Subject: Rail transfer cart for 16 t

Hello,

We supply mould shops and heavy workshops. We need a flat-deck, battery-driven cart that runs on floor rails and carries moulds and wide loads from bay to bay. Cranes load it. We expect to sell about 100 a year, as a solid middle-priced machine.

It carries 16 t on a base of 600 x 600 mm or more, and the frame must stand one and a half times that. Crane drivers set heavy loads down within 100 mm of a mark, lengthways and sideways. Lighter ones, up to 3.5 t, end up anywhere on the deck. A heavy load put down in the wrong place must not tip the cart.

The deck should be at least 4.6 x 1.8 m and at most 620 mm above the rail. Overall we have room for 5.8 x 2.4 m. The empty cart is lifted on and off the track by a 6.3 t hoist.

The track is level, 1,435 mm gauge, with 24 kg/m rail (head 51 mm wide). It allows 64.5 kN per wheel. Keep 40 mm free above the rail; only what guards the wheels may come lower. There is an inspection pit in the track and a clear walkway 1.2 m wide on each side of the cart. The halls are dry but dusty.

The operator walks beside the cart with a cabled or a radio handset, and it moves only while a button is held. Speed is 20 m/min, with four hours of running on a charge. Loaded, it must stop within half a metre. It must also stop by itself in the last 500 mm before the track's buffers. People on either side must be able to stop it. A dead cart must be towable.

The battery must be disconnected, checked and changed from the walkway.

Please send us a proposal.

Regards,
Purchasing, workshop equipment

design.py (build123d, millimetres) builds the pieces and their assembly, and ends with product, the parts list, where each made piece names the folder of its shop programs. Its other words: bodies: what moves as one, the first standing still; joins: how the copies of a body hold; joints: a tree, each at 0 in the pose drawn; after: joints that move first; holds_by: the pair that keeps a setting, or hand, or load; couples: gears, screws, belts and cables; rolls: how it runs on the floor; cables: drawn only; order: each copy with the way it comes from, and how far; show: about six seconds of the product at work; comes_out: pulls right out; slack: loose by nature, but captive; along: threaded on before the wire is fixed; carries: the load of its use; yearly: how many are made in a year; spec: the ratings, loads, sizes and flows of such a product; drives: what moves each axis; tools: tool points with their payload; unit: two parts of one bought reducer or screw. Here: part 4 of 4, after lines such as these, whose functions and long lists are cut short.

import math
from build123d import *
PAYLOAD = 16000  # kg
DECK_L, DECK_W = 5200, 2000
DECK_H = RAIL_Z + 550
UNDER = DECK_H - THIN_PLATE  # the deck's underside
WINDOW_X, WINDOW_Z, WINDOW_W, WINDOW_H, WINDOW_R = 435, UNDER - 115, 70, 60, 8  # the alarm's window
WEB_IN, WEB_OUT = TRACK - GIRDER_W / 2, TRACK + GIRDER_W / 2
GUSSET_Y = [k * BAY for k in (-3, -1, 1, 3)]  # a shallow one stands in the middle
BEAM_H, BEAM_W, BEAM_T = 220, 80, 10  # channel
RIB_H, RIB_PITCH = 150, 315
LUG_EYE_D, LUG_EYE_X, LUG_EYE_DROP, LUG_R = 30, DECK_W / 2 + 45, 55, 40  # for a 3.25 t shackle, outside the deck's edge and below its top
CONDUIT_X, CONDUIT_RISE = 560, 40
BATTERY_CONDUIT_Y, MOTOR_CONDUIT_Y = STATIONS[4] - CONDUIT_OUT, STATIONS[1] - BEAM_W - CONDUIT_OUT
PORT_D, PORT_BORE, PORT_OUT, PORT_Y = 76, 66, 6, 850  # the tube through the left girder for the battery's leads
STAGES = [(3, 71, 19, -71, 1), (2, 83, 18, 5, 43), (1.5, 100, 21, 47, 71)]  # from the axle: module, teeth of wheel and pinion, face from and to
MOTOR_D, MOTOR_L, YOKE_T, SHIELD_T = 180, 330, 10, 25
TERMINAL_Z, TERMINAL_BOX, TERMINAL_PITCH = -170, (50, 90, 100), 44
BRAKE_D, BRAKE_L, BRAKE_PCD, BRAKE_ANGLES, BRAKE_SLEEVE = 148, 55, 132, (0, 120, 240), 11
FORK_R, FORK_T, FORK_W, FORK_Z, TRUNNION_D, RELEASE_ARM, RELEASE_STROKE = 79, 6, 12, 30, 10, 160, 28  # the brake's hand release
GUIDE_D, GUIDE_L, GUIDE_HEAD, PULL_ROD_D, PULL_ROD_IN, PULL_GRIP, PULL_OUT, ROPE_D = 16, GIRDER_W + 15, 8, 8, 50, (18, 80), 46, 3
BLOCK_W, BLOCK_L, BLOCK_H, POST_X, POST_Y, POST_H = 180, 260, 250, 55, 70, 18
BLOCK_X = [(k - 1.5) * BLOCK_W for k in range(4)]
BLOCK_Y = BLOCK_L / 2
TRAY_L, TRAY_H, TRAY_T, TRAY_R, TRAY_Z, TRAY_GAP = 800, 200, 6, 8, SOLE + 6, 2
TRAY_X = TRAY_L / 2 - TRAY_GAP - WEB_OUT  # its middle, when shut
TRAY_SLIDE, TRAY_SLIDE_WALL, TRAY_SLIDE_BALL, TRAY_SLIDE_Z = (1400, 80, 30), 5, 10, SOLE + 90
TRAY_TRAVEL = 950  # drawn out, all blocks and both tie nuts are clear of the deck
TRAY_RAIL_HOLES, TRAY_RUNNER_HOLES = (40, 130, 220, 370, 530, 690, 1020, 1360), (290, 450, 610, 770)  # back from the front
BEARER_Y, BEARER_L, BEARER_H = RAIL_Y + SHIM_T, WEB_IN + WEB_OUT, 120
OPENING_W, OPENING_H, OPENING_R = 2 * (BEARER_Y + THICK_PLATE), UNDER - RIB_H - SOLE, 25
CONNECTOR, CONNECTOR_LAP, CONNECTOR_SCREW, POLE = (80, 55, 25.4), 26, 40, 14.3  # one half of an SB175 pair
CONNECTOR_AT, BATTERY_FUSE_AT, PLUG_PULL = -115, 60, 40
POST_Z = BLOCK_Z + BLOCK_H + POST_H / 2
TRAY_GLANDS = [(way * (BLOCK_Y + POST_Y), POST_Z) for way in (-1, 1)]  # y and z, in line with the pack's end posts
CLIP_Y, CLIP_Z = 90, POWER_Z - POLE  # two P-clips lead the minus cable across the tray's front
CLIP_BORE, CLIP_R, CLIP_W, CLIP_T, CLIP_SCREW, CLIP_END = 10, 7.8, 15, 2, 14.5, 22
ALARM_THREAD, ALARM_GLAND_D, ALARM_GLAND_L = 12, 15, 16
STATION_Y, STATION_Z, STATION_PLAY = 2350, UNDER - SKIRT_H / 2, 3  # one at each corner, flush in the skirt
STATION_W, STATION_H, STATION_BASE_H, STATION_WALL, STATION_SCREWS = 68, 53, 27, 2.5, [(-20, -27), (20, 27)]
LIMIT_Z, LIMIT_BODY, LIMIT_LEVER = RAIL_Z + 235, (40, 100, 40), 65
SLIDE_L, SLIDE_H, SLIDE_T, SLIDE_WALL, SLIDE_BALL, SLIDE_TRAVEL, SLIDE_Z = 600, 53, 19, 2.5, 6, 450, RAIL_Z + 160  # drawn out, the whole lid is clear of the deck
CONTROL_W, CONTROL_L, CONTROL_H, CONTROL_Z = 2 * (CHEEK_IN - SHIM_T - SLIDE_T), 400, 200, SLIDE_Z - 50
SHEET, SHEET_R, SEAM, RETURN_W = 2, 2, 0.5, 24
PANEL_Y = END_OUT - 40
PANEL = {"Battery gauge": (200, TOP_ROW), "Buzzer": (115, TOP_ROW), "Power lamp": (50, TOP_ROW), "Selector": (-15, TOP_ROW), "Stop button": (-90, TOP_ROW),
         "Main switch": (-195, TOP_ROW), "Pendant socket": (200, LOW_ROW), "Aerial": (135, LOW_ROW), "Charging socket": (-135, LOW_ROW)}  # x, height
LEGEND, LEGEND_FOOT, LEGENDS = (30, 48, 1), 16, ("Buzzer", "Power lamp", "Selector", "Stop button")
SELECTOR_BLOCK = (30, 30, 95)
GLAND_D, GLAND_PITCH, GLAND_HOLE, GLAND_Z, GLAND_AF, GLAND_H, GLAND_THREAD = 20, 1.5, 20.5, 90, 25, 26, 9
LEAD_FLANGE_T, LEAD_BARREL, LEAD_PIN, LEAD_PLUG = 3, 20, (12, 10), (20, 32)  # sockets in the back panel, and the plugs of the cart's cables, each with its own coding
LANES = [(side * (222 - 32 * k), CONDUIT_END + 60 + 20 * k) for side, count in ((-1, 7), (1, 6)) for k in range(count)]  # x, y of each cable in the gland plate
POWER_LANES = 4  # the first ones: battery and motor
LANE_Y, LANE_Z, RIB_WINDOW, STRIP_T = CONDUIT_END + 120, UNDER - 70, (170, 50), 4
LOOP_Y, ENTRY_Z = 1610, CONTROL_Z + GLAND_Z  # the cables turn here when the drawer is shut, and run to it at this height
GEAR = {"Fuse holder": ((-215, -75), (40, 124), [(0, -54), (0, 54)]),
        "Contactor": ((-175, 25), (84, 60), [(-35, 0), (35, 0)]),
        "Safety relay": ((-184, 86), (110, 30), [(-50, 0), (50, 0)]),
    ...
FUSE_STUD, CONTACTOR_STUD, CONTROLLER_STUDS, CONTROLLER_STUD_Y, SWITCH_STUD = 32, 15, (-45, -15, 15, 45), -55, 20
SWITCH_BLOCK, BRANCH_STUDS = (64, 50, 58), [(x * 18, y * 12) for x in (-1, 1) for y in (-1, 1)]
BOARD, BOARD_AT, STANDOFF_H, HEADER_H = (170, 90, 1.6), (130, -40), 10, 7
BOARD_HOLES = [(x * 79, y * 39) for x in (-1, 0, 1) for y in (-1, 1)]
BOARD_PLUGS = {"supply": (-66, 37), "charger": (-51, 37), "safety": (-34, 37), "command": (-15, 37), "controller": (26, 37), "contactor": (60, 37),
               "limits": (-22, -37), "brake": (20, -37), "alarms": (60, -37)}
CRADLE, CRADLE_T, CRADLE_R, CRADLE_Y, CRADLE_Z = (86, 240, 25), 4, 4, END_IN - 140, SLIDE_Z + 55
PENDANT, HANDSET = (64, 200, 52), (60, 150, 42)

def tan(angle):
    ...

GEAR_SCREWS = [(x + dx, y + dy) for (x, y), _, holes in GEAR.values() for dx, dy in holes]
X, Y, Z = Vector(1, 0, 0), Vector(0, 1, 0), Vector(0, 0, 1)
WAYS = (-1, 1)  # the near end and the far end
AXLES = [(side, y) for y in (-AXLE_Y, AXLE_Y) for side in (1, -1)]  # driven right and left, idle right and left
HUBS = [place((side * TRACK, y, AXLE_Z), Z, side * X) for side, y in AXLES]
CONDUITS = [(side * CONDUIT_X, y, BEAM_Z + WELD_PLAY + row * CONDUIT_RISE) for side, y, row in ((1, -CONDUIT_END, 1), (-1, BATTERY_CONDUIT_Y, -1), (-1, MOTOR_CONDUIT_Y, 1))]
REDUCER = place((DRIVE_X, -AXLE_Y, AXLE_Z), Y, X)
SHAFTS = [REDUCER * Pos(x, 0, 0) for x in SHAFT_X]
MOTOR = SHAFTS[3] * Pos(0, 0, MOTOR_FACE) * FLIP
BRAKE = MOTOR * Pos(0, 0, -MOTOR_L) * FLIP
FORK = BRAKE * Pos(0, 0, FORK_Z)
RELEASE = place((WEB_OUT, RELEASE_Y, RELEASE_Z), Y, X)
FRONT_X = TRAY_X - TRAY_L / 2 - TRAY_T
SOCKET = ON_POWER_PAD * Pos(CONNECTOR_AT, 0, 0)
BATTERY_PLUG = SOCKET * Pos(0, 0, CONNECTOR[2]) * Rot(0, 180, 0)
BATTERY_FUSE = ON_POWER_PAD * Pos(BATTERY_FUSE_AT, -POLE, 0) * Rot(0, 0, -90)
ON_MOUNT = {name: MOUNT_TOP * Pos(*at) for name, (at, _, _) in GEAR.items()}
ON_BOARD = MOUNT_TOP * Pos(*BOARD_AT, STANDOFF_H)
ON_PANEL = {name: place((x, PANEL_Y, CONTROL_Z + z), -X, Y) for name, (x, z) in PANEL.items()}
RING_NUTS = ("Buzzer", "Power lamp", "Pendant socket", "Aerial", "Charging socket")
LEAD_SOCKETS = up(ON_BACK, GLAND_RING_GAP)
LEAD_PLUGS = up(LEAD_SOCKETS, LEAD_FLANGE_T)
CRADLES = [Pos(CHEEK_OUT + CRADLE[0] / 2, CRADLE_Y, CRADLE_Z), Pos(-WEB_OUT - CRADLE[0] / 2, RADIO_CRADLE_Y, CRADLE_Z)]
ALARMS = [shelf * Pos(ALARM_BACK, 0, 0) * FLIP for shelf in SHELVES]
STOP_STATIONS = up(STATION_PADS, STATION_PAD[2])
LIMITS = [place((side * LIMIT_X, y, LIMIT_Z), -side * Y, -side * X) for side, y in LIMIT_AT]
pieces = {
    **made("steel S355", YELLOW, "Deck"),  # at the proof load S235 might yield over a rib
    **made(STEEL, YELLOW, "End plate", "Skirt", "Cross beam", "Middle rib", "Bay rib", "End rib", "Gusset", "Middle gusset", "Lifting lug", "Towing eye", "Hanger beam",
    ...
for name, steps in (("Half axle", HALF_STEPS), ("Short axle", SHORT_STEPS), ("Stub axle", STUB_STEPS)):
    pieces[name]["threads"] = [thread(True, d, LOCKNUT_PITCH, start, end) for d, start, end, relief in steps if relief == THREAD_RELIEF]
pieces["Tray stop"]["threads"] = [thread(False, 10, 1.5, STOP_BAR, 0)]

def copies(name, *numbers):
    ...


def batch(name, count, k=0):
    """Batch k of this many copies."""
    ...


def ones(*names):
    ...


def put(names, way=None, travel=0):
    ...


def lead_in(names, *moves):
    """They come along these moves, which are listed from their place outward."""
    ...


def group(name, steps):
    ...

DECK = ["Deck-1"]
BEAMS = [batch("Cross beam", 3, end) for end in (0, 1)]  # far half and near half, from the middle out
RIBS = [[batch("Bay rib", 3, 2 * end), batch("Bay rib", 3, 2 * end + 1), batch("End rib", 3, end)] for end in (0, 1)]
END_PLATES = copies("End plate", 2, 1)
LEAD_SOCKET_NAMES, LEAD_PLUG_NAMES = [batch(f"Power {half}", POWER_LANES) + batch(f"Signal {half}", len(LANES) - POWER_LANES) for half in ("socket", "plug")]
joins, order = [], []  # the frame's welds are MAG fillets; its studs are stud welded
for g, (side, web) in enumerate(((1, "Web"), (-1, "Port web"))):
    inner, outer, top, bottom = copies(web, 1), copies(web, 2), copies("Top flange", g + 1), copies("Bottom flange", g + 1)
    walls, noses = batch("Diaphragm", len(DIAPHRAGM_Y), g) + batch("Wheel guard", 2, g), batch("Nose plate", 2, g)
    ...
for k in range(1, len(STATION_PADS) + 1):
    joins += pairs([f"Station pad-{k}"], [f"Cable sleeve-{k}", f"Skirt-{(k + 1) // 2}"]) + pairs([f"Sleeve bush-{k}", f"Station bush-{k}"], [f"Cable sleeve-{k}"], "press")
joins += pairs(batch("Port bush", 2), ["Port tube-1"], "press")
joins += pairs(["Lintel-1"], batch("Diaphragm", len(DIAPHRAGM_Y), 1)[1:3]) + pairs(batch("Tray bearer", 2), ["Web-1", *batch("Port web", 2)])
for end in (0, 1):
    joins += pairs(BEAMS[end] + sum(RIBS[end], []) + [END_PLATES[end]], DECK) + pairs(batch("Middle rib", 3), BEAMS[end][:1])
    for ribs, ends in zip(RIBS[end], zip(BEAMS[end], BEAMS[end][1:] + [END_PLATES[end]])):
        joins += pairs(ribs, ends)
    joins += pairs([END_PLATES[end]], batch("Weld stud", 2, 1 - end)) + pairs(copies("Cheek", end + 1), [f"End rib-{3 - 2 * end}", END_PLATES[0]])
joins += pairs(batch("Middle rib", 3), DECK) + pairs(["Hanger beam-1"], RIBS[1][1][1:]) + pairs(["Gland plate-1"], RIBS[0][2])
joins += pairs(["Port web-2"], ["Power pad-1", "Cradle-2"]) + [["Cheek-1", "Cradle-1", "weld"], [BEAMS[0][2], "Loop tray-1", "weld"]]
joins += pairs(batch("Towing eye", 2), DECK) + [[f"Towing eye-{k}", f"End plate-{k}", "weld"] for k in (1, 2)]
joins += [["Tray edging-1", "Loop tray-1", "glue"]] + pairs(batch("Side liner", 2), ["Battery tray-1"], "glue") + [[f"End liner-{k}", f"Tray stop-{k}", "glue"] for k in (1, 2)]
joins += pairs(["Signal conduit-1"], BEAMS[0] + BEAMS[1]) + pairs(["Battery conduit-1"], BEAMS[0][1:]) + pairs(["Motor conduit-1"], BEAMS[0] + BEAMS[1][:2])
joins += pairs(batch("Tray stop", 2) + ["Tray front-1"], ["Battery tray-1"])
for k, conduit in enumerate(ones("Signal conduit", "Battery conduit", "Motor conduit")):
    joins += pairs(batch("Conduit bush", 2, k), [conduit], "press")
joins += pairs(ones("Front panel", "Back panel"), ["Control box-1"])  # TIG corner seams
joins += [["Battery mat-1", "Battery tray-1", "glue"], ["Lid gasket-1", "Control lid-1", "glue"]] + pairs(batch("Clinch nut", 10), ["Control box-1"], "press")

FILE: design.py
joins.append(["Pendant plug-1", "Pendant socket-1", "press"])  # it is pushed in and held by its coupling ring
joins += [[plug, socket, "press"] for plug, socket in zip(LEAD_PLUG_NAMES, LEAD_SOCKET_NAMES)]  # they are pushed in; their latches are left out
joins += [["Pendant-1", "Cradle-1", "rests"], ["Radio handset-1", "Cradle-2", "rests"]]

AXLE_NAMES = ones("Short axle", "Half axle") + batch("Stub axle", 2)
COVER_NAMES = batch("Locating cover", 4) + batch("Seal cover", 2) + batch("Floating cover", 2)
turning = []  # what turns with each wheel
for k, (side, _) in enumerate(AXLES):
    axle, wheel, key, sleeve = AXLE_NAMES[k], f"Wheel-{k + 1}", f"Wheel key-{k + 1}", f"Seal sleeve-{k + 1}"
    turning.append([axle, wheel, key, sleeve, *copies("Bearing inner ring", k + 1, k + 5), *copies("Locknut", k + 1, k + 5)])
    joins.append([wheel, axle, "press"])
    steps = [put([axle]), put([key], Z, 30), put([wheel], side * X, 250), put([sleeve], side * X, 120)]
    for s, way in ((k, side * X), (k + 4, -side * X)):
        housing, seal, lid, travel = f"Bearing housing-{s + 1}", f"Hub seal-{s + 1}", COVER_NAMES[s], 700 if s in (4, 5) else 100
        joins += [[seal, housing, "press"], [f"Bearing inner ring-{s + 1}", axle, "press"]]
        order.append(group(f"housing {s + 1}", [put([housing]), put([seal], way, 90)]))
        cover_steps = [put([lid]), put(copies("Grease nipple", s + 1), way, 20)]
        if s in (4, 5):
            joins.append([f"Axle seal-{s - 3}", lid, "press"])
            cover_steps.append(put(copies("Axle seal", s - 3), -way, 50))
        order.append(group(f"cover {s + 1}", cover_steps))
        steps += [put([f"@housing {s + 1}"], way, travel), put([f"Bearing outer ring-{s + 1}", f"Bearing inner ring-{s + 1}"], way, travel),
                  put(copies("Locknut", s + 1), way, travel), put([f"@cover {s + 1}"], way, travel), put(batch("Cover screw", 6, s), way, 40)]
    if k < 2:
        joins += [[f"Coupling flange-{k + 1}", axle, "press"], [f"Coupling hub-{k + 1}", "Cross shaft-1", "press"]]
        steps += [put(["Coupling key-1"], Z, 30), put(["Coupling flange-1"], -X, 100)] if side > 0 else [put(["Axle key-1", "Coupling key-2"], Z, 30)]
    order.append(group(f"wheelset {k + 1}", steps))

REDUCER_PARTS = ones("Reducer case", "Reducer output", "Reducer third shaft", "Reducer second shaft", "Reducer input")
REDUCER_PARTS += [name for shaft in ("output", "third", "second", "input") for name in batch(f"Reducer {shaft} bearing", 2)]
drawer_steps = [
    put(["Control box-1"]), put(["Front panel-1"], Y, 20), put(["Back panel-1"], -Y, 20),
    *[lead_in(batch("Clinch nut", 2, k), -Z * 10, way * 60, Z * 100) for k, way in enumerate((X, -X))], put(["Handle-1"], Y, 20), put(batch("Handle screw", 2), -Y, 20),
    *[lead_in(batch("Clinch nut", 10)[4 + 3 * k:7 + 3 * k], way * 60, Z * 200) for k, way in enumerate((-X, X))],
    put(batch("Gland ring", len(LANES)), -Y, 20), put(LEAD_SOCKET_NAMES, -Y, 30), put(batch("Gland nut", len(LANES)), Y, 30),
    put(["@switchgear"], Z, 220), put(batch("Plate screw", 4), -Z, 20), put(batch("Legend plate", len(LEGENDS)), Y, 20), put(ones(*PANEL, "Charging cap"), Y, 50),
    put(ones("Gauge nut", "Selector contacts", "Stop contacts", "Main switch contacts") + batch("Ring nut", len(RING_NUTS)), -Y, 40),
    put(batch("Switch screw", 2), Y, 20), put(batch("Lid spacer", 4), Z, 20), put(["@lid"], Z, 30), put(batch("Lid washer", 4), Z, 20), put(batch("Lid screw", 4), Z, 20), put(["Pendant plug-1"], Y, 20)]
tray_steps = [
    put(["Battery tray-1"]), put(batch("Tray stop", 2), Z, 300), put(["Tray front-1"], -X, 30), put(["Battery mat-1"], Z, 300), put(batch("Side liner", 2) + batch("End liner", 2), Z, 300),
    put(batch("Tray handle", 2) + batch("Tray gland", 2) + batch("Cable clip", 2), -X, 30), put(batch("Clip screw", 2), -X, 30), put(batch("Tray handle screw", 4) + batch("Clip nut", 2), X, 30),
    *[put([name], Z, 300) for name in batch("Battery", 8)], put(batch("Tie rod", 2), Z, 50), put(["Battery clamp-1"], Z, 40), put(batch("Tie nut", 2), Z, 30)]
lid_steps = [put(["Control lid-1"]), put(["Lid gasket-1"], -Z, 30)]
switchgear_steps = [put(["Mounting plate-1"]), put(ones(*GEAR), Z, 20), put(batch("Gear screw", len(GEAR_SCREWS)), Z, 60), put(batch("Standoff", len(BOARD_HOLES)), Z, 20),
                    put(["Relay board-1"], Z, 20), put(batch("Board screw", len(BOARD_HOLES)), Z, 20)]
order += [
    group("motor", [put(ones("Motor stator", "Motor armature") + batch("Motor bearing", 2) + batch("Motor brush", 4)), put(["Motor key-1"], -Y, 20), put(["Brake key-1"], Y, 20),
                    put(ones("Brake body", "Brake plate", "Brake disc", "Brake lever"), X, 50), put(batch("Brake screw", 3), X, 80)]),
    group("drive", [put(REDUCER_PARTS), put(["@wheelset 2"], -X, 380), put(["Coupling flange-2"], X, 100)]),
    group("cross shaft", [put(["Cross shaft-1"]), put(batch("Coupling key", 2, 1), Z, 30), *[put([f"Coupling hub-{k}", f"Coupling sleeve-{k}"], way, 100) for k, way in ((1, X), (2, -X))]]),
    group("battery", tray_steps),
    group("switchgear", switchgear_steps),
    group("lid", lid_steps),
    group("drawer", drawer_steps),
    *[group(f"alarm {k + 1}", [put(copies("Alarm bracket", k + 1)), put([f"Alarm base-{k + 1}", f"Alarm lamp-{k + 1}"], Z, 20), put(batch("Alarm screw", 3, k), -Z, 70)]) for k in (0, 1)],
    # The frame is welded on its back, from the middle out; the second girder is pushed up against the beams
    put(DECK), put(["@girder 1"], -Z, 50), put(batch("Middle rib", 3), -Z, 500),
    *[step for bay in range(3) for end, way in enumerate((Y, -Y)) for step in (lead_in([BEAMS[end][bay]], way * 300, -Z * 500), put(RIBS[end][bay], way, 100))],
    put(["@girder 2"], -X, 400), put(batch("Tray bearer", 2), -X, BEARER_L + 20), put(["Power pad-1"], -X, 30),
    put(ones("Signal conduit", "Battery conduit", "Motor conduit"), Y, 3800), put(["Hanger beam-1", "Gland plate-1"], -Z, 350), put(["Loop tray-1"], -Z, 300),
    *[step for g, way in enumerate((X, -X)) for step in (put(batch("Gusset", len(GUSSET_Y), g) + copies("Middle gusset", g + 1) + batch("Station pad", 2, g), way, 150), put(copies("Limit bracket", g + 1), -way, 50))],
    put(END_PLATES[:1], Y, 50), put(END_PLATES[1:], -Y, 50), put(["Skirt-1"], X, 50), put(["Skirt-2"], -X, 50), put(batch("Lifting lug", 4), -Z, 250), put(batch("Towing eye", 2), -Z, 300),
    put(batch("Cheek", 2), -Z, 400), put(["Cradle-1"], X, 30), put(["Cradle-2"], -X, 30), put(batch("Weld stud", 2), Y, 30), put(batch("Weld stud", 2, 1), -Y, 30),
    # All welds are done. The frame is straightened, its eight pads are faced, milled and tapped in one clamping, and it is painted
    *[lead_in(copies("Conduit bush", *numbers), way * 30, -X * 100, -Z * 500) for numbers, way in (((1,), -Y), ((2,), Y))],
    lead_in(copies("Conduit bush", 3, 5), -Y * 30, X * 60, -Z * 500), lead_in(copies("Conduit bush", 4, 6), Y * 30, -Z * 500),
    lead_in(batch("Cable gland", len(LANES)), -Z * 30, Y * 300, -Z * 400), put(["Tray edging-1"], Y, 30),
    *[lead_in(batch("Sleeve bush", 2, k), way * 150, -Z * 500) for k, way in enumerate((-X, X))],
    lead_in(copies("Edge strip", 1, 3, 4), -X * 50, -Z * 500), lead_in(copies("Edge strip", 2, 5), X * 50, -Z * 500),
    put(["Port bush-1"], -X, 30), lead_in(["Port bush-2"], X * 30, -Z * 400),
    # Running gear
    lead_in(["Hanger nut-1"], X * 120, Z * 50, Y * 100, -Z * 500), put(["Hanger rod-1"], -Z, 300), *[put([name], -Z, 300) for name in ("Hanger nut-2", "Hanger nut-5", "Hanger nut-3", "Buffer washer-1", "Hanger buffer-1")],
    *[put([name], -Z, 400) for name in ("@drive", "@wheelset 1", "@wheelset 3", "@wheelset 4")],
    *[step for seats, way in (((0, 2), X), ((1, 3), -X), ((5, 7), X), ((4, 6), -X)) for piece in ("Housing washer", "Housing bolt") for step in (
        lead_in([f"{piece}-{5 * s + k}" for s in seats for k in (1, 2, 4, 5)], way * 75, -Z * 400),
        lead_in([f"{piece}-{5 * s + 3}" for s in seats], way * 75, Y * 80, -Z * 400))],  # the top one passes round the axle
    *[put([name], -Z, 120) for name in ("Hanger buffer-2", "Buffer washer-2", "Hanger nut-4", "Hanger nut-6")],
    put(["@cross shaft"], -Z, 300),
    *[lead_in(batch(piece, 3, k), way * travel, aside * 80, -Z * 400) for piece, travel in (("Coupling bolt", 60), ("Coupling nut", -20))
      for k, (way, aside) in enumerate(((-X, Y), (-X, -Y), (X, -Y), (X, Y)))],
    lead_in(["@motor"], X * 80, -Z * 400),  # motor and brake come off in the cart
    *[lead_in(copies(piece, *numbers), X * 50, aside * 40, -Z * 400) for piece in ("Motor washer", "Motor bolt") for numbers, aside in (((1, 4), Y), ((2, 3), -Y))],
    put(ones("Release guide", "Release handle"), X, 300), put(["Release nut-1"], -X, 30),
    # Electrics
    *[step for k, way in enumerate((Y, -Y)) for step in (
        put([f"Tray shim-{k + 1}"], way, 20), put([f"Tray {part}-{k + 1}" for part in ("rail", "runner", "lever")], way, 40), put(batch("Tray rail screw", len(TRAY_RAIL_HOLES), k), way, 60))],
    put(["@battery"], -X, TRAY_TRAVEL), *[put(batch("Tray runner screw", len(TRAY_RUNNER_HOLES), k), way, 70) for k, way in enumerate((-Y, Y))],
    put(ones("Battery socket", "Battery plug"), -X, 30), put(ones("Battery fuse", "Fuse cover"), -X, 30),  # the plug comes on the battery's leads and is pushed in last
    put(batch("Socket screw", 2) + batch("Fuse screw", 2), -X, 50),
    *[step for k, way in enumerate((-X, X)) for step in (
        put([f"Slide shim-{k + 1}"], way, 20), put([f"Slide {part}-{k + 1}" for part in ("rail", "runner", "lever")], way, 30), put(batch("Rail screw", 4, k), way, 40))],
    put(["@drawer"], Y, 700), put(batch("Runner screw", 3), X, 50), put(batch("Runner screw", 3, 1), -X, 50), lead_in(LEAD_PLUG_NAMES, -Y * 12, -Z * 200),
    *[step for k, way in enumerate((Y, -Y)) for step in (put([f"@alarm {k + 1}"], way, 30), put(batch("Stud nut", 2, k), way, 30))],
    *[step for k, way in enumerate((X, X, -X, -X)) for step in (
        put([f"Station base-{k + 1}"], way, 60), put(batch("Station screw", 2, k) + copies("Station bush", k + 1), way, 70),
        put([f"Station lid-{k + 1}", f"Station button-{k + 1}"], way, 50))],
    *[step for k, way in enumerate((-X, X)) for step in (
        put([f"Limit switch-{k + 1}", f"Limit lever-{k + 1}"], way, 30), lead_in(batch("Limit screw", 4, k), way * 90, -Z * 400),
        put(batch("Limit washer", 4, k), -way, 15), put(batch("Limit nut", 4, k), -way, 15))],
    lead_in(ones("Pendant", "Pendant reset button"), Z * 40, Y * 300), lead_in(ones("Radio handset", "Radio reset button"), Z * 40, -X * 300),
]

bodies = {
    "frame": DECK,
    "driven wheels": turning[0] + turning[1] + ones("Axle key", "Reducer output", "Cross shaft") + [
        name for piece, count in (("key", 4), ("flange", 2), ("hub", 2), ("sleeve", 2), ("bolt", 12), ("nut", 12)) for name in batch(f"Coupling {piece}", count)],
    "right idle wheel": turning[2],
    "left idle wheel": turning[3],
    "third shaft": ["Reducer third shaft-1"],
    "second shaft": ["Reducer second shaft-1"],
    "rotor": ones("Reducer input", "Motor armature", "Motor key", "Brake key", "Brake disc"),
    "brake lever": ["Brake lever-1"],
    "release handle": ["Release handle-1"],
    "drawer": [name for step in drawer_steps + lid_steps + switchgear_steps for name in step["put"] if name[0] != "@"]
              + batch("Slide runner", 2) + batch("Slide lever", 2) + batch("Runner screw", 6) + LEAD_PLUG_NAMES,
    "battery tray": [name for step in tray_steps for name in step["put"]] + batch("Tray runner", 2) + batch("Tray lever", 2) + batch("Tray runner screw", 2 * len(TRAY_RUNNER_HOLES)),
    "battery plug": ["Battery plug-1"],
}


# ---------------------------------------------------------------- Cables
def spot(at, *point):
    return (at * Pos(*point)).position


def cable(d, finish, frame=(), drawer=(), tray=(), plug=()):
    """Straight runs through these corners, on one body after the other, with bends of three and a half diameters."""
    marks = [(body, Vector(p)) for body, points in (("frame", frame), ("drawer", drawer), ("battery tray", tray), ("battery plug", plug)) for p in points]
    ways = [(b - a).normalized() for (_, a), (_, b) in zip(marks, marks[1:])]
    through = [(*marks[0], ways[0])]
    for (body, corner), before, after in zip(marks[1:], ways, ways[1:]):
        reach = 3.5 * d * tan(before.get_angle(after) / 2)
        through += [(body, corner - before * reach, before), (body, corner + after * reach, after)] if reach > 0.5 else [(body, corner, after)]
    through.append((*marks[-1], ways[-1]))
    return {"d": d, "finish": finish, "through": [[body, [round(v, 1) for v in p], [round(v, 3) for v in way]] for body, p, way in through]}


POWER_D, SIGNAL_D, WIRE_D = 10, 7, 4  # 16 mm2; 4 x 1 mm2; single leads and bundles in the drawer, a bundle as one cable
RED, BLACK, SHEATH, BLUE = "red rubber", "black rubber", "grey rubber", "blue plastic"
LOOP_Z, WIRING_Z = CONTROL_Z + 178, CONTROL_Z + 125
SAG_Z = CONTROL_Z - 20
POSTS = [(TRAY_X + x + side * POST_X, BLOCK_Y + POST_Y) for x in BLOCK_X for side in WAYS]
BUNDLE = [(5.5, -3), (-5.5, -3), (4, 7), (-4, 7)]  # up to four cables side by side in a conduit


def ducted(conduit, k, y, lane):
    """Corners from y before a conduit to the rib's window, for cable k of its bundle."""
    x, z = CONDUITS[conduit][0] + BUNDLE[k][0], CONDUITS[conduit][2] + BUNDLE[k][1]
    return [(x, y, z), (x, LANES[lane][1], z), (math.copysign(RIB_PITCH + 80, x), LANES[lane][1], LANE_Z)]


def trailing(lane, finish, start, end):
    """Two cables: from start through the gland plate and a loop that gives the drawer its travel to its plug, and from the socket down on a terminal."""
    (x, y), (d, inside) = LANES[lane], (POWER_D, POWER_D) if lane < POWER_LANES else (SIGNAL_D, WIRE_D)
    plug, socket = spot(LEAD_PLUGS[lane], 0, 0, LEAD_PLUG[1]), spot(LEAD_SOCKETS[lane], 0, 0, -LEAD_BARREL)
    return [cable(d, finish, [*start, (x, y, LANE_Z), (x, y, LOOP_Z), (x, LOOP_Y, LOOP_Z)], [(x, LOOP_Y, ENTRY_Z), plug]),
            cable(inside, finish, drawer=[socket, socket + Y * 25, (end.X, end.Y, max(ENTRY_Z, end.Z + 4.5 * inside)), end])]


def ported(x, pole):
    """Corners from the line of this pole through the port to x inside the left girder."""
    return [pole, (pole.X, PORT_Y, pole.Z), (x, PORT_Y, pole.Z)]


def bridge(d, finish, a, b, z=WIRING_Z):
    """A lead in the drawer from one upright terminal to another."""
    return cable(d, finish, drawer=[a, (a.X, a.Y, z), (b.X, b.Y, z), b])


def panel_lead(d, finish, name, depth, b, dx=0, dy=0):
    """A lead from the back of a panel device down on an upright terminal."""
    a = spot(ON_PANEL[name], dx, dy, -depth)
    return cable(d, finish, drawer=[a, a - Y * 4 * d, (b.X, b.Y, max(a.Z, b.Z + 5 * d)), b] if abs(a.X - b.X) > 1 else [a, (b.X, b.Y, a.Z), b])


FUSE = [spot(ON_MOUNT["Fuse holder"], 0, way * FUSE_STUD, 40) for way in WAYS]
CONTACTOR = [spot(ON_MOUNT["Contactor"], 0, way * CONTACTOR_STUD, 80) for way in WAYS]
CONTROLLER = [spot(ON_MOUNT["Motor controller"], x, CONTROLLER_STUD_Y, 66) for x in CONTROLLER_STUDS]
CONVERTER = [spot(ON_MOUNT["Converter"], x, y, 42) for x, y in ((-10, 32), (10, 32), (0, -32))]
TERMINALS = [spot(ON_MOUNT["Terminal rail"], (k - 11.5) * 7, 0, 38) for k in range(24)]
PLUGS = {name: spot(ON_BOARD, *at, BOARD[2] + HEADER_H) for name, at in BOARD_PLUGS.items()}
MOTOR_LEADS = [spot(MOTOR, MOTOR_D / 2 + TERMINAL_BOX[0] + 8, 0, TERMINAL_Z - way * TERMINAL_PITCH / 2) for way in WAYS]
BRAKE_LEAD = spot(BRAKE, BRAKE_D / 2, 0, BRAKE_L - 7)
ROPE = [spot(FORK, 0, RELEASE_ARM, -FORK_W / 2), spot(RELEASE, 0, 0, -PULL_ROD_IN)]
ALARM_LEADS = [[at.position - Z * ALARM_GLAND_L, at.position - Z * 65, at.position - Z * 65 - way * Y * 140] for at, way in zip(ALARMS, WAYS)]
STATION_LEADS = [spot(at, 0, 0, STATION_BASE_H - 10) for at in STOP_STATIONS]
CHARGE_IN, CHARGE_OUT, CONTROL_IN, CONTROL_OUT = [spot(ON_MOUNT["Branch fuses"], *at, 34) for at in BRANCH_STUDS]
LOGIC = [spot(ON_MOUNT["Motor controller"], x, 50, 60) for x in (6, 20, 34)]  # speed; direction and coil drivers; key
SAFETY = [spot(ON_MOUNT["Safety relay"], x, 0, 80) for x in (-21, -7, 7, 21)]  # mirror contact, reset, stop loops, supply and output
SOCKET_POLES, PLUG_POLES = [[spot(at, CONNECTOR[0] - CONNECTOR_LAP / 2, way * POLE, CONNECTOR[2] / 2) for way in WAYS] for at in (SOCKET, BATTERY_PLUG)]  # plus, minus
BATTERY_FUSE_LUGS = [spot(BATTERY_FUSE, 0, way * (FUSE_STUD + 7), 35) for way in WAYS]
LINK_X, LEAD_X, PLUG_Y, INBOARD_X = TRAY_X + TRAY_L / 2 + 15, FRONT_X - GLAND_H - 50, OPENING_W / 2, 75 - CONDUIT_X  # where the battery's cables turn
MINUS_LEAD, PLUS_LEAD = [[(POSTS[0][0] - 11, y, z), (LEAD_X, y, z)] for y, z in TRAY_GLANDS]
MINUS_LEAD += [(LEAD_X, TRAY_GLANDS[0][0], CLIP_Z), *[(FRONT_X - CLIP_R, way * (CLIP_Y + 30), CLIP_Z) for way in WAYS]]
NEAR_Y = -LANE_Y  # the near end's cables gather here, before their conduit
LIMIT_LEADS = [spot(at, 0, LIMIT_BODY[1] / 2 + 22, LIMIT_BODY[2] / 2) for at in LIMITS]
PENDANT_LEAD, PLUG_LEAD = spot(CRADLES[0], 0, -PENDANT[1] / 2, CRADLE[2] + 6), spot(ON_PANEL["Pendant socket"], 0, -28, 26)

# Rail 48 V: eight 6 V 180 Ah blocks in series, free of the frame; 57 A rated, 115 A peak (the controller's limit), 16 mm2.
#   Both poles pass the battery connector on the cart's left side: with its plug pulled, all else is dead. The 125 A fuse beside it guards the long leads.
#   Plus, in the drawer: 80 A fuse, main switch, contactor, controller B+. Minus: controller B-. The motor hangs on M1 and M2 of the controller.
#   The capped charging socket lies ahead of the main switch, behind a 30 A fuse.
#   Behind the main switch a 5 A fuse feeds the converter, the battery gauge and the controller's key input, which precharges it.
# Rail 24 V: converter, 5 A. It supplies the relay board (4 A fuse), the receiver and the lamp.
# Safe 24 V: from the board through the charging socket's break contact and the safety relay, and back. The relay watches two loops, each through the panel's
#   stop button, the four stop stations, the pendant's stop and one pole of the selector. On "pendant" that pole closes the loop directly, so no radio link is needed;
#   on "radio" it closes it through one of the receiver's stop relays; at 0, which every changeover passes, both loops are open.
# Reset: from the chosen handset's reset button, by the selector, so it is worked from beside the track by whoever drives. After a stop, charging, a changeover and
#   switching on, the safety relay stays open until that button is pressed and let go, and the contactor's mirror contact shows it open.
# Inputs: forward, reverse and speed (0 to 20 m/min, on the throttle input) from pendant or receiver, by the selector. Each direction passes its own limit switch.
# Start interlock: the handsets' buttons are fed ahead of the safety relay, so the board sees them during a stop. It arms only once safe 24 V is there and both are
#   let go: a reset with a button held or stuck starts nothing. The controller sees safe 24 V and both directions too, and refuses a direction that came first.
# Outputs: once armed, a direction that is free gives safe 24 V to the buzzer and both alarms (0.4 A), and to the coils of contactor (0.4 A) and brake (1.7 A). The
#   controller, kept precharged by its key input, switches the other end of each coil: it closes the contactor, lifts the brake within 0.3 s, and drops both at a fault of its own.
# Service stop: on letting go, or at a limit switch, only the direction falls. The controller brakes into the battery on a 1.5 s ramp (0.25 m, 700 N m at the axle
#   when loaded) and sets the brake at standstill. The board holds its outputs for 3 s, so the contactor stays in while inching, and then opens without current.
# Emergency stop: any stop cuts contactor and brake at once; the loaded cart stands in 0.2 m.
# Lugs, their boots and the jumpers between the rail's terminals are left out, and the pendant's curly lead is plain at its rest length
cables = [
    *[cable(POWER_D, BLACK, tray=[(a + 11, way * y, POST_Z), (b - 11, way * y, POST_Z)]) for way in WAYS for (a, y), (b, _) in zip(POSTS[1::2], POSTS[2::2])],
    cable(POWER_D, BLACK, tray=[(x, way * POSTS[-1][1], POST_Z) for way in WAYS for x in (POSTS[-1][0] + 11, LINK_X)[::-way]]),
    *[cable(POWER_D, finish, tray=[*lead, (pole.X, PLUG_Y, pole.Z)], plug=[pole]) for finish, lead, pole in zip((RED, BLACK), (PLUS_LEAD, MINUS_LEAD), PLUG_POLES)],
    cable(POWER_D, RED, [SOCKET_POLES[0], SOCKET_POLES[0] + Y * 15, BATTERY_FUSE_LUGS[0] - Y * 20, BATTERY_FUSE_LUGS[0]]),
    *trailing(0, RED, [*ported(INBOARD_X, BATTERY_FUSE_LUGS[1]), *ducted(1, 0, BATTERY_CONDUIT_Y - 60, 0)], FUSE[0]),
    *trailing(1, BLACK, [*ported(-CONDUIT_X, SOCKET_POLES[1]), *ducted(1, 1, BATTERY_CONDUIT_Y - 60, 1)], CONTROLLER[1]),
    *[lead for k, (at, finish) in enumerate(zip(MOTOR_LEADS[::-1], (RED, BLACK))) for lead in trailing(
        2 + k, finish, [at, (at.X, MOTOR_CONDUIT_Y - 100 - 25 * k, at.Z), *ducted(2, k, MOTOR_CONDUIT_Y - 100 - 25 * k, 2 + k)], CONTROLLER[2 + k])],
    *trailing(4, SHEATH, [BRAKE_LEAD, (BRAKE_LEAD.X, MOTOR_CONDUIT_Y - 70, BRAKE_LEAD.Z), (-RIB_PITCH, MOTOR_CONDUIT_Y - 70, UNDER - BEAM_H), (INBOARD_X, MOTOR_CONDUIT_Y - 70, UNDER - 45),
                          *ducted(2, 2, MOTOR_CONDUIT_Y - 70, 4)], TERMINALS[0]),
    *trailing(5, SHEATH, [LIMIT_LEADS[1], LIMIT_LEADS[1] + Z * 70, *ducted(2, 3, LIMIT_LEADS[1].Y, 5)], TERMINALS[1]),
    *trailing(6, SHEATH, [STATION_LEADS[2], (-CONDUIT_X, STATION_Y, STATION_Z), (-WINDOW_X, LANES[6][1], LANE_Z)], TERMINALS[3]),
    *trailing(7, SHEATH, [*ALARM_LEADS[0], *ducted(0, 2, NEAR_Y - 30, 7)], TERMINALS[22]),
    *trailing(8, SHEATH, [STATION_LEADS[0], (CONDUIT_X + BUNDLE[0][0], -STATION_Y, STATION_Z), *ducted(0, 0, NEAR_Y, 8)], TERMINALS[19]),
    *trailing(9, SHEATH, [STATION_LEADS[3], (-CONDUIT_X, -STATION_Y, STATION_Z), (-WINDOW_X, NEAR_Y, LANE_Z), *ducted(0, 1, NEAR_Y, 9)], TERMINALS[16]),
    *trailing(10, SHEATH, [LIMIT_LEADS[0], LIMIT_LEADS[0] + Z * 70, (CONDUIT_X - 110, LANES[10][1], LANE_Z)], TERMINALS[13]),
    *trailing(11, SHEATH, [STATION_LEADS[1], (CONDUIT_X, STATION_Y, STATION_Z), (CONDUIT_X - 60, LANES[11][1], LANE_Z)], TERMINALS[11]),
    *trailing(12, SHEATH, [*ALARM_LEADS[1], (WINDOW_X, LANES[12][1], LANE_Z)], TERMINALS[9]),
    {"d": ROPE_D, "finish": "steel", "through": [[body, list(at), [1, 0, 0]] for body, at in zip(("brake lever", "release handle"), ROPE)]},
    cable(SIGNAL_D, BLACK, [PENDANT_LEAD, PENDANT_LEAD - Y * 200], [(PENDANT_LEAD.X, PENDANT_LEAD.Y - 200, SAG_Z), (PENDANT_LEAD.X, PLUG_LEAD.Y, SAG_Z), (PLUG_LEAD.X, PLUG_LEAD.Y, SAG_Z), PLUG_LEAD]),
    panel_lead(POWER_D, RED, "Main switch", SHEET + SWITCH_BLOCK[2] + 15, FUSE[1], SWITCH_STUD),
    panel_lead(POWER_D, RED, "Main switch", SHEET + SWITCH_BLOCK[2] + 15, CONTACTOR[1], -SWITCH_STUD),
    bridge(POWER_D, RED, CONTACTOR[0], CONTROLLER[0], WIRING_Z + 10),
    bridge(WIRE_D, RED, FUSE[1] + X * 4, CHARGE_IN, WIRING_Z - 12),
    panel_lead(WIRE_D, RED, "Charging socket", 24, CHARGE_OUT, -4),
    panel_lead(WIRE_D, BLACK, "Charging socket", 24, CONTROLLER[1] + Y * 5, 4),
    bridge(WIRE_D, RED, CONTACTOR[1] + X * 5, CONTROL_IN, WIRING_Z - 5),
    bridge(WIRE_D, RED, CONTROL_OUT, CONVERTER[0], WIRING_Z - 45),
    bridge(WIRE_D, RED, CONTROL_OUT + X * 3, LOGIC[2], WIRING_Z - 30),
    panel_lead(WIRE_D, BLUE, "Charging socket", 24, PLUGS["charger"]),
    *[panel_lead(WIRE_D, BLUE, "Selector", SHEET + SELECTOR_BLOCK[2], end, dx, -12) for end, dx in (
        (PLUGS["command"], -10), (TERMINALS[6], -5), (TERMINALS[4], 0), (LOGIC[0], 5), (SAFETY[1], 10))],  # directions, both handsets, stop loops, speed, reset
    bridge(WIRE_D, BLUE, SAFETY[0], spot(ON_MOUNT["Contactor"], -15, 0, 66), WIRING_Z - 12),
    bridge(WIRE_D, BLUE, SAFETY[2], TERMINALS[5], WIRING_Z - 5),
    panel_lead(WIRE_D, BLUE, "Battery gauge", 35, (CONVERTER[0] + CONVERTER[1]) / 2),
    bridge(WIRE_D, BLACK, CONTROLLER[1] + X * 5, CONVERTER[1], WIRING_Z - 25),
    bridge(WIRE_D, BLUE, CONVERTER[2], PLUGS["supply"], WIRING_Z - 45),
    bridge(WIRE_D, BLUE, PLUGS["controller"], LOGIC[1], WIRING_Z - 30),
    bridge(WIRE_D, BLUE, PLUGS["contactor"], spot(ON_MOUNT["Contactor"], 0, 34, 30), WIRING_Z - 5),
    *[bridge(WIRE_D, BLUE, PLUGS[name], TERMINALS[k], WIRING_Z - 50) for name, k in (("limits", 8), ("brake", 15), ("alarms", 20))],

    bridge(WIRE_D, BLUE, PLUGS["safety"], SAFETY[3], WIRING_Z - 12),
    bridge(WIRE_D, BLUE, CONVERTER[2] + X * 10, TERMINALS[7], WIRING_Z - 20),
    bridge(WIRE_D, BLUE, spot(ON_MOUNT["Receiver"], 0, -24, 42), TERMINALS[18], WIRING_Z - 30),
    panel_lead(WIRE_D, BLUE, "Stop button", SHEET + 45, TERMINALS[2]),
    bridge(WIRE_D, BLUE, CONVERTER[2] + X * 16, spot(ON_MOUNT["Receiver"], 30, -24, 42), WIRING_Z - 10),
    panel_lead(WIRE_D, BLUE, "Power lamp", 38 - LEGEND[2], CONVERTER[2] - X * 12),
    panel_lead(WIRE_D, BLUE, "Buzzer", 38 - LEGEND[2], PLUGS["alarms"] + X * 3),
    panel_lead(WIRE_D, BLUE, "Pendant socket", 24, TERMINALS[23]),
    panel_lead(WIRE_D, BLACK, "Aerial", 20, spot(ON_MOUNT["Receiver"], -30, -24, 42)),
]

RELEASE_SWING = math.degrees(math.asin(RELEASE_STROKE / RELEASE_ARM))
RATIOS = [-wheel / pinion for _, wheel, pinion, *_ in STAGES]  # 82:1 in all


def hinge(name, moves, at):
    return {"name": name, "type": "hinge", "on": "frame", "moves": moves, "at": list(at.position), "axis": [1, 0, 0]}


product = {
    "name": "Rail transfer cart, 16 t, battery driven",
    "yearly": 100,
    "pieces": pieces,
    "bodies": bodies,
    "joins": joins,
    "joints": [
        hinge("driven axle", "driven wheels", REDUCER), hinge("right idle axle", "right idle wheel", HUBS[2]), hinge("left idle axle", "left idle wheel", HUBS[3]),
        hinge("third shaft", "third shaft", SHAFTS[1]), hinge("second shaft", "second shaft", SHAFTS[2]), hinge("motor shaft", "rotor", SHAFTS[3]),
        {"name": "drawer", "type": "slide", "on": "frame", "moves": "drawer", "at": [0, PANEL_Y, SLIDE_Z], "axis": [0, 1, 0], "range": [0, SLIDE_TRAVEL], "holds_by": ["Slide runner-1", "Slide rail-1"]},  # the slides latch shut and drawn out; their levers are fixed
        # The plug is pulled and stays on the tray's leads; then the tray is unlatched and drawn out, for the posts to be checked or a block to be changed from beside the track
        {"name": "battery tray", "type": "slide", "on": "frame", "moves": "battery tray", "at": [-WEB_OUT, 0, TRAY_SLIDE_Z], "axis": [-1, 0, 0], "range": [0, TRAY_TRAVEL],
         "after": {"battery plug": PLUG_PULL}, "holds_by": ["Tray runner-1", "Tray rail-1"]},
        {"name": "battery plug", "type": "slide", "on": "battery tray", "moves": "battery plug", "at": list(SOCKET.position), "axis": [0, -1, 0], "range": [0, PLUG_PULL], "comes_out": True, "slack": True},
        # While the handle is pulled, a dead cart can be pushed or towed; the brake's springs draw lever and handle back
        # It is pulled from the walkway with a hooked bar 900 long, which comes with the cart and is left off here
        {"name": "brake release", "type": "slide", "on": "frame", "moves": "release handle", "at": list(RELEASE.position), "axis": [1, 0, 0], "range": [0, RELEASE_STROKE], "holds_by": "hand"},
        {"name": "brake lever", "type": "hinge", "on": "frame", "moves": "brake lever", "at": list(FORK.position), "axis": [0, 1, 0], "range": [0, RELEASE_SWING], "holds_by": "hand"},
    ],
    "couples": [
        {"follows": "third shaft", "drive": "driven axle", "ratio": RATIOS[0], "between": ones("Reducer third shaft", "Reducer output"), "unit": True},
        {"follows": "second shaft", "drive": "third shaft", "ratio": RATIOS[1], "between": ones("Reducer second shaft", "Reducer third shaft"), "unit": True},
        {"follows": "motor shaft", "drive": "second shaft", "ratio": RATIOS[2], "between": ones("Reducer input", "Reducer second shaft"), "unit": True},
        {"follows": "brake lever", "drive": "brake release", "ratio": RELEASE_SWING / RELEASE_STROKE, "cable": True},
    ],
    "drives": [{"joint": "driven axle", "by": ones("Motor stator", "Motor armature"), "rated": 1040, "peak": 2080, "speed": 110, "brake": True}],  # 14 N m x 82 x 0.97 a stage; 20 m/min on the treads
    "rolls": {"along": [0, 1, 0], "wheels": [["driven axle", "Wheel-1"], ["driven axle", "Wheel-2"], ["right idle axle", "Wheel-3"], ["left idle axle", "Wheel-4"]], "driven_by": "driven axle"},
    "tools": [{"on": "Deck-1", "at": [0, 0, DECK_H], "payload_kg": PAYLOAD}],
    "carries": [{"on": DECK, "newtons": round(PAYLOAD * 9.81)}],
    "cables": cables,
    "order": order,
    "show": [{"light": True, "seconds": 0.2}, {"move": {"driven axle": -330}, "seconds": 3}, {"move": {"driven axle": 0}, "seconds": 3}, {"light": False, "seconds": 0.2},
             {"move": {"battery plug": PLUG_PULL}, "seconds": 0.3}, {"move": {"battery tray": TRAY_TRAVEL, "drawer": SLIDE_TRAVEL}, "seconds": 1.2},
             {"move": {"battery tray": 0, "drawer": 0}, "seconds": 1}, {"move": {"battery plug": 0}, "seconds": 0.3},
             {"move": {"brake release": RELEASE_STROKE}, "seconds": 0.3}, {"move": {"brake release": 0}, "seconds": 0.2}],
    "spec": {"size": [DECK_L, 2 * (LUG_EYE_X + LUG_R), None], "grams": 5500000, "volts": 48, "watts": 2200, "run_hours": 4},
}
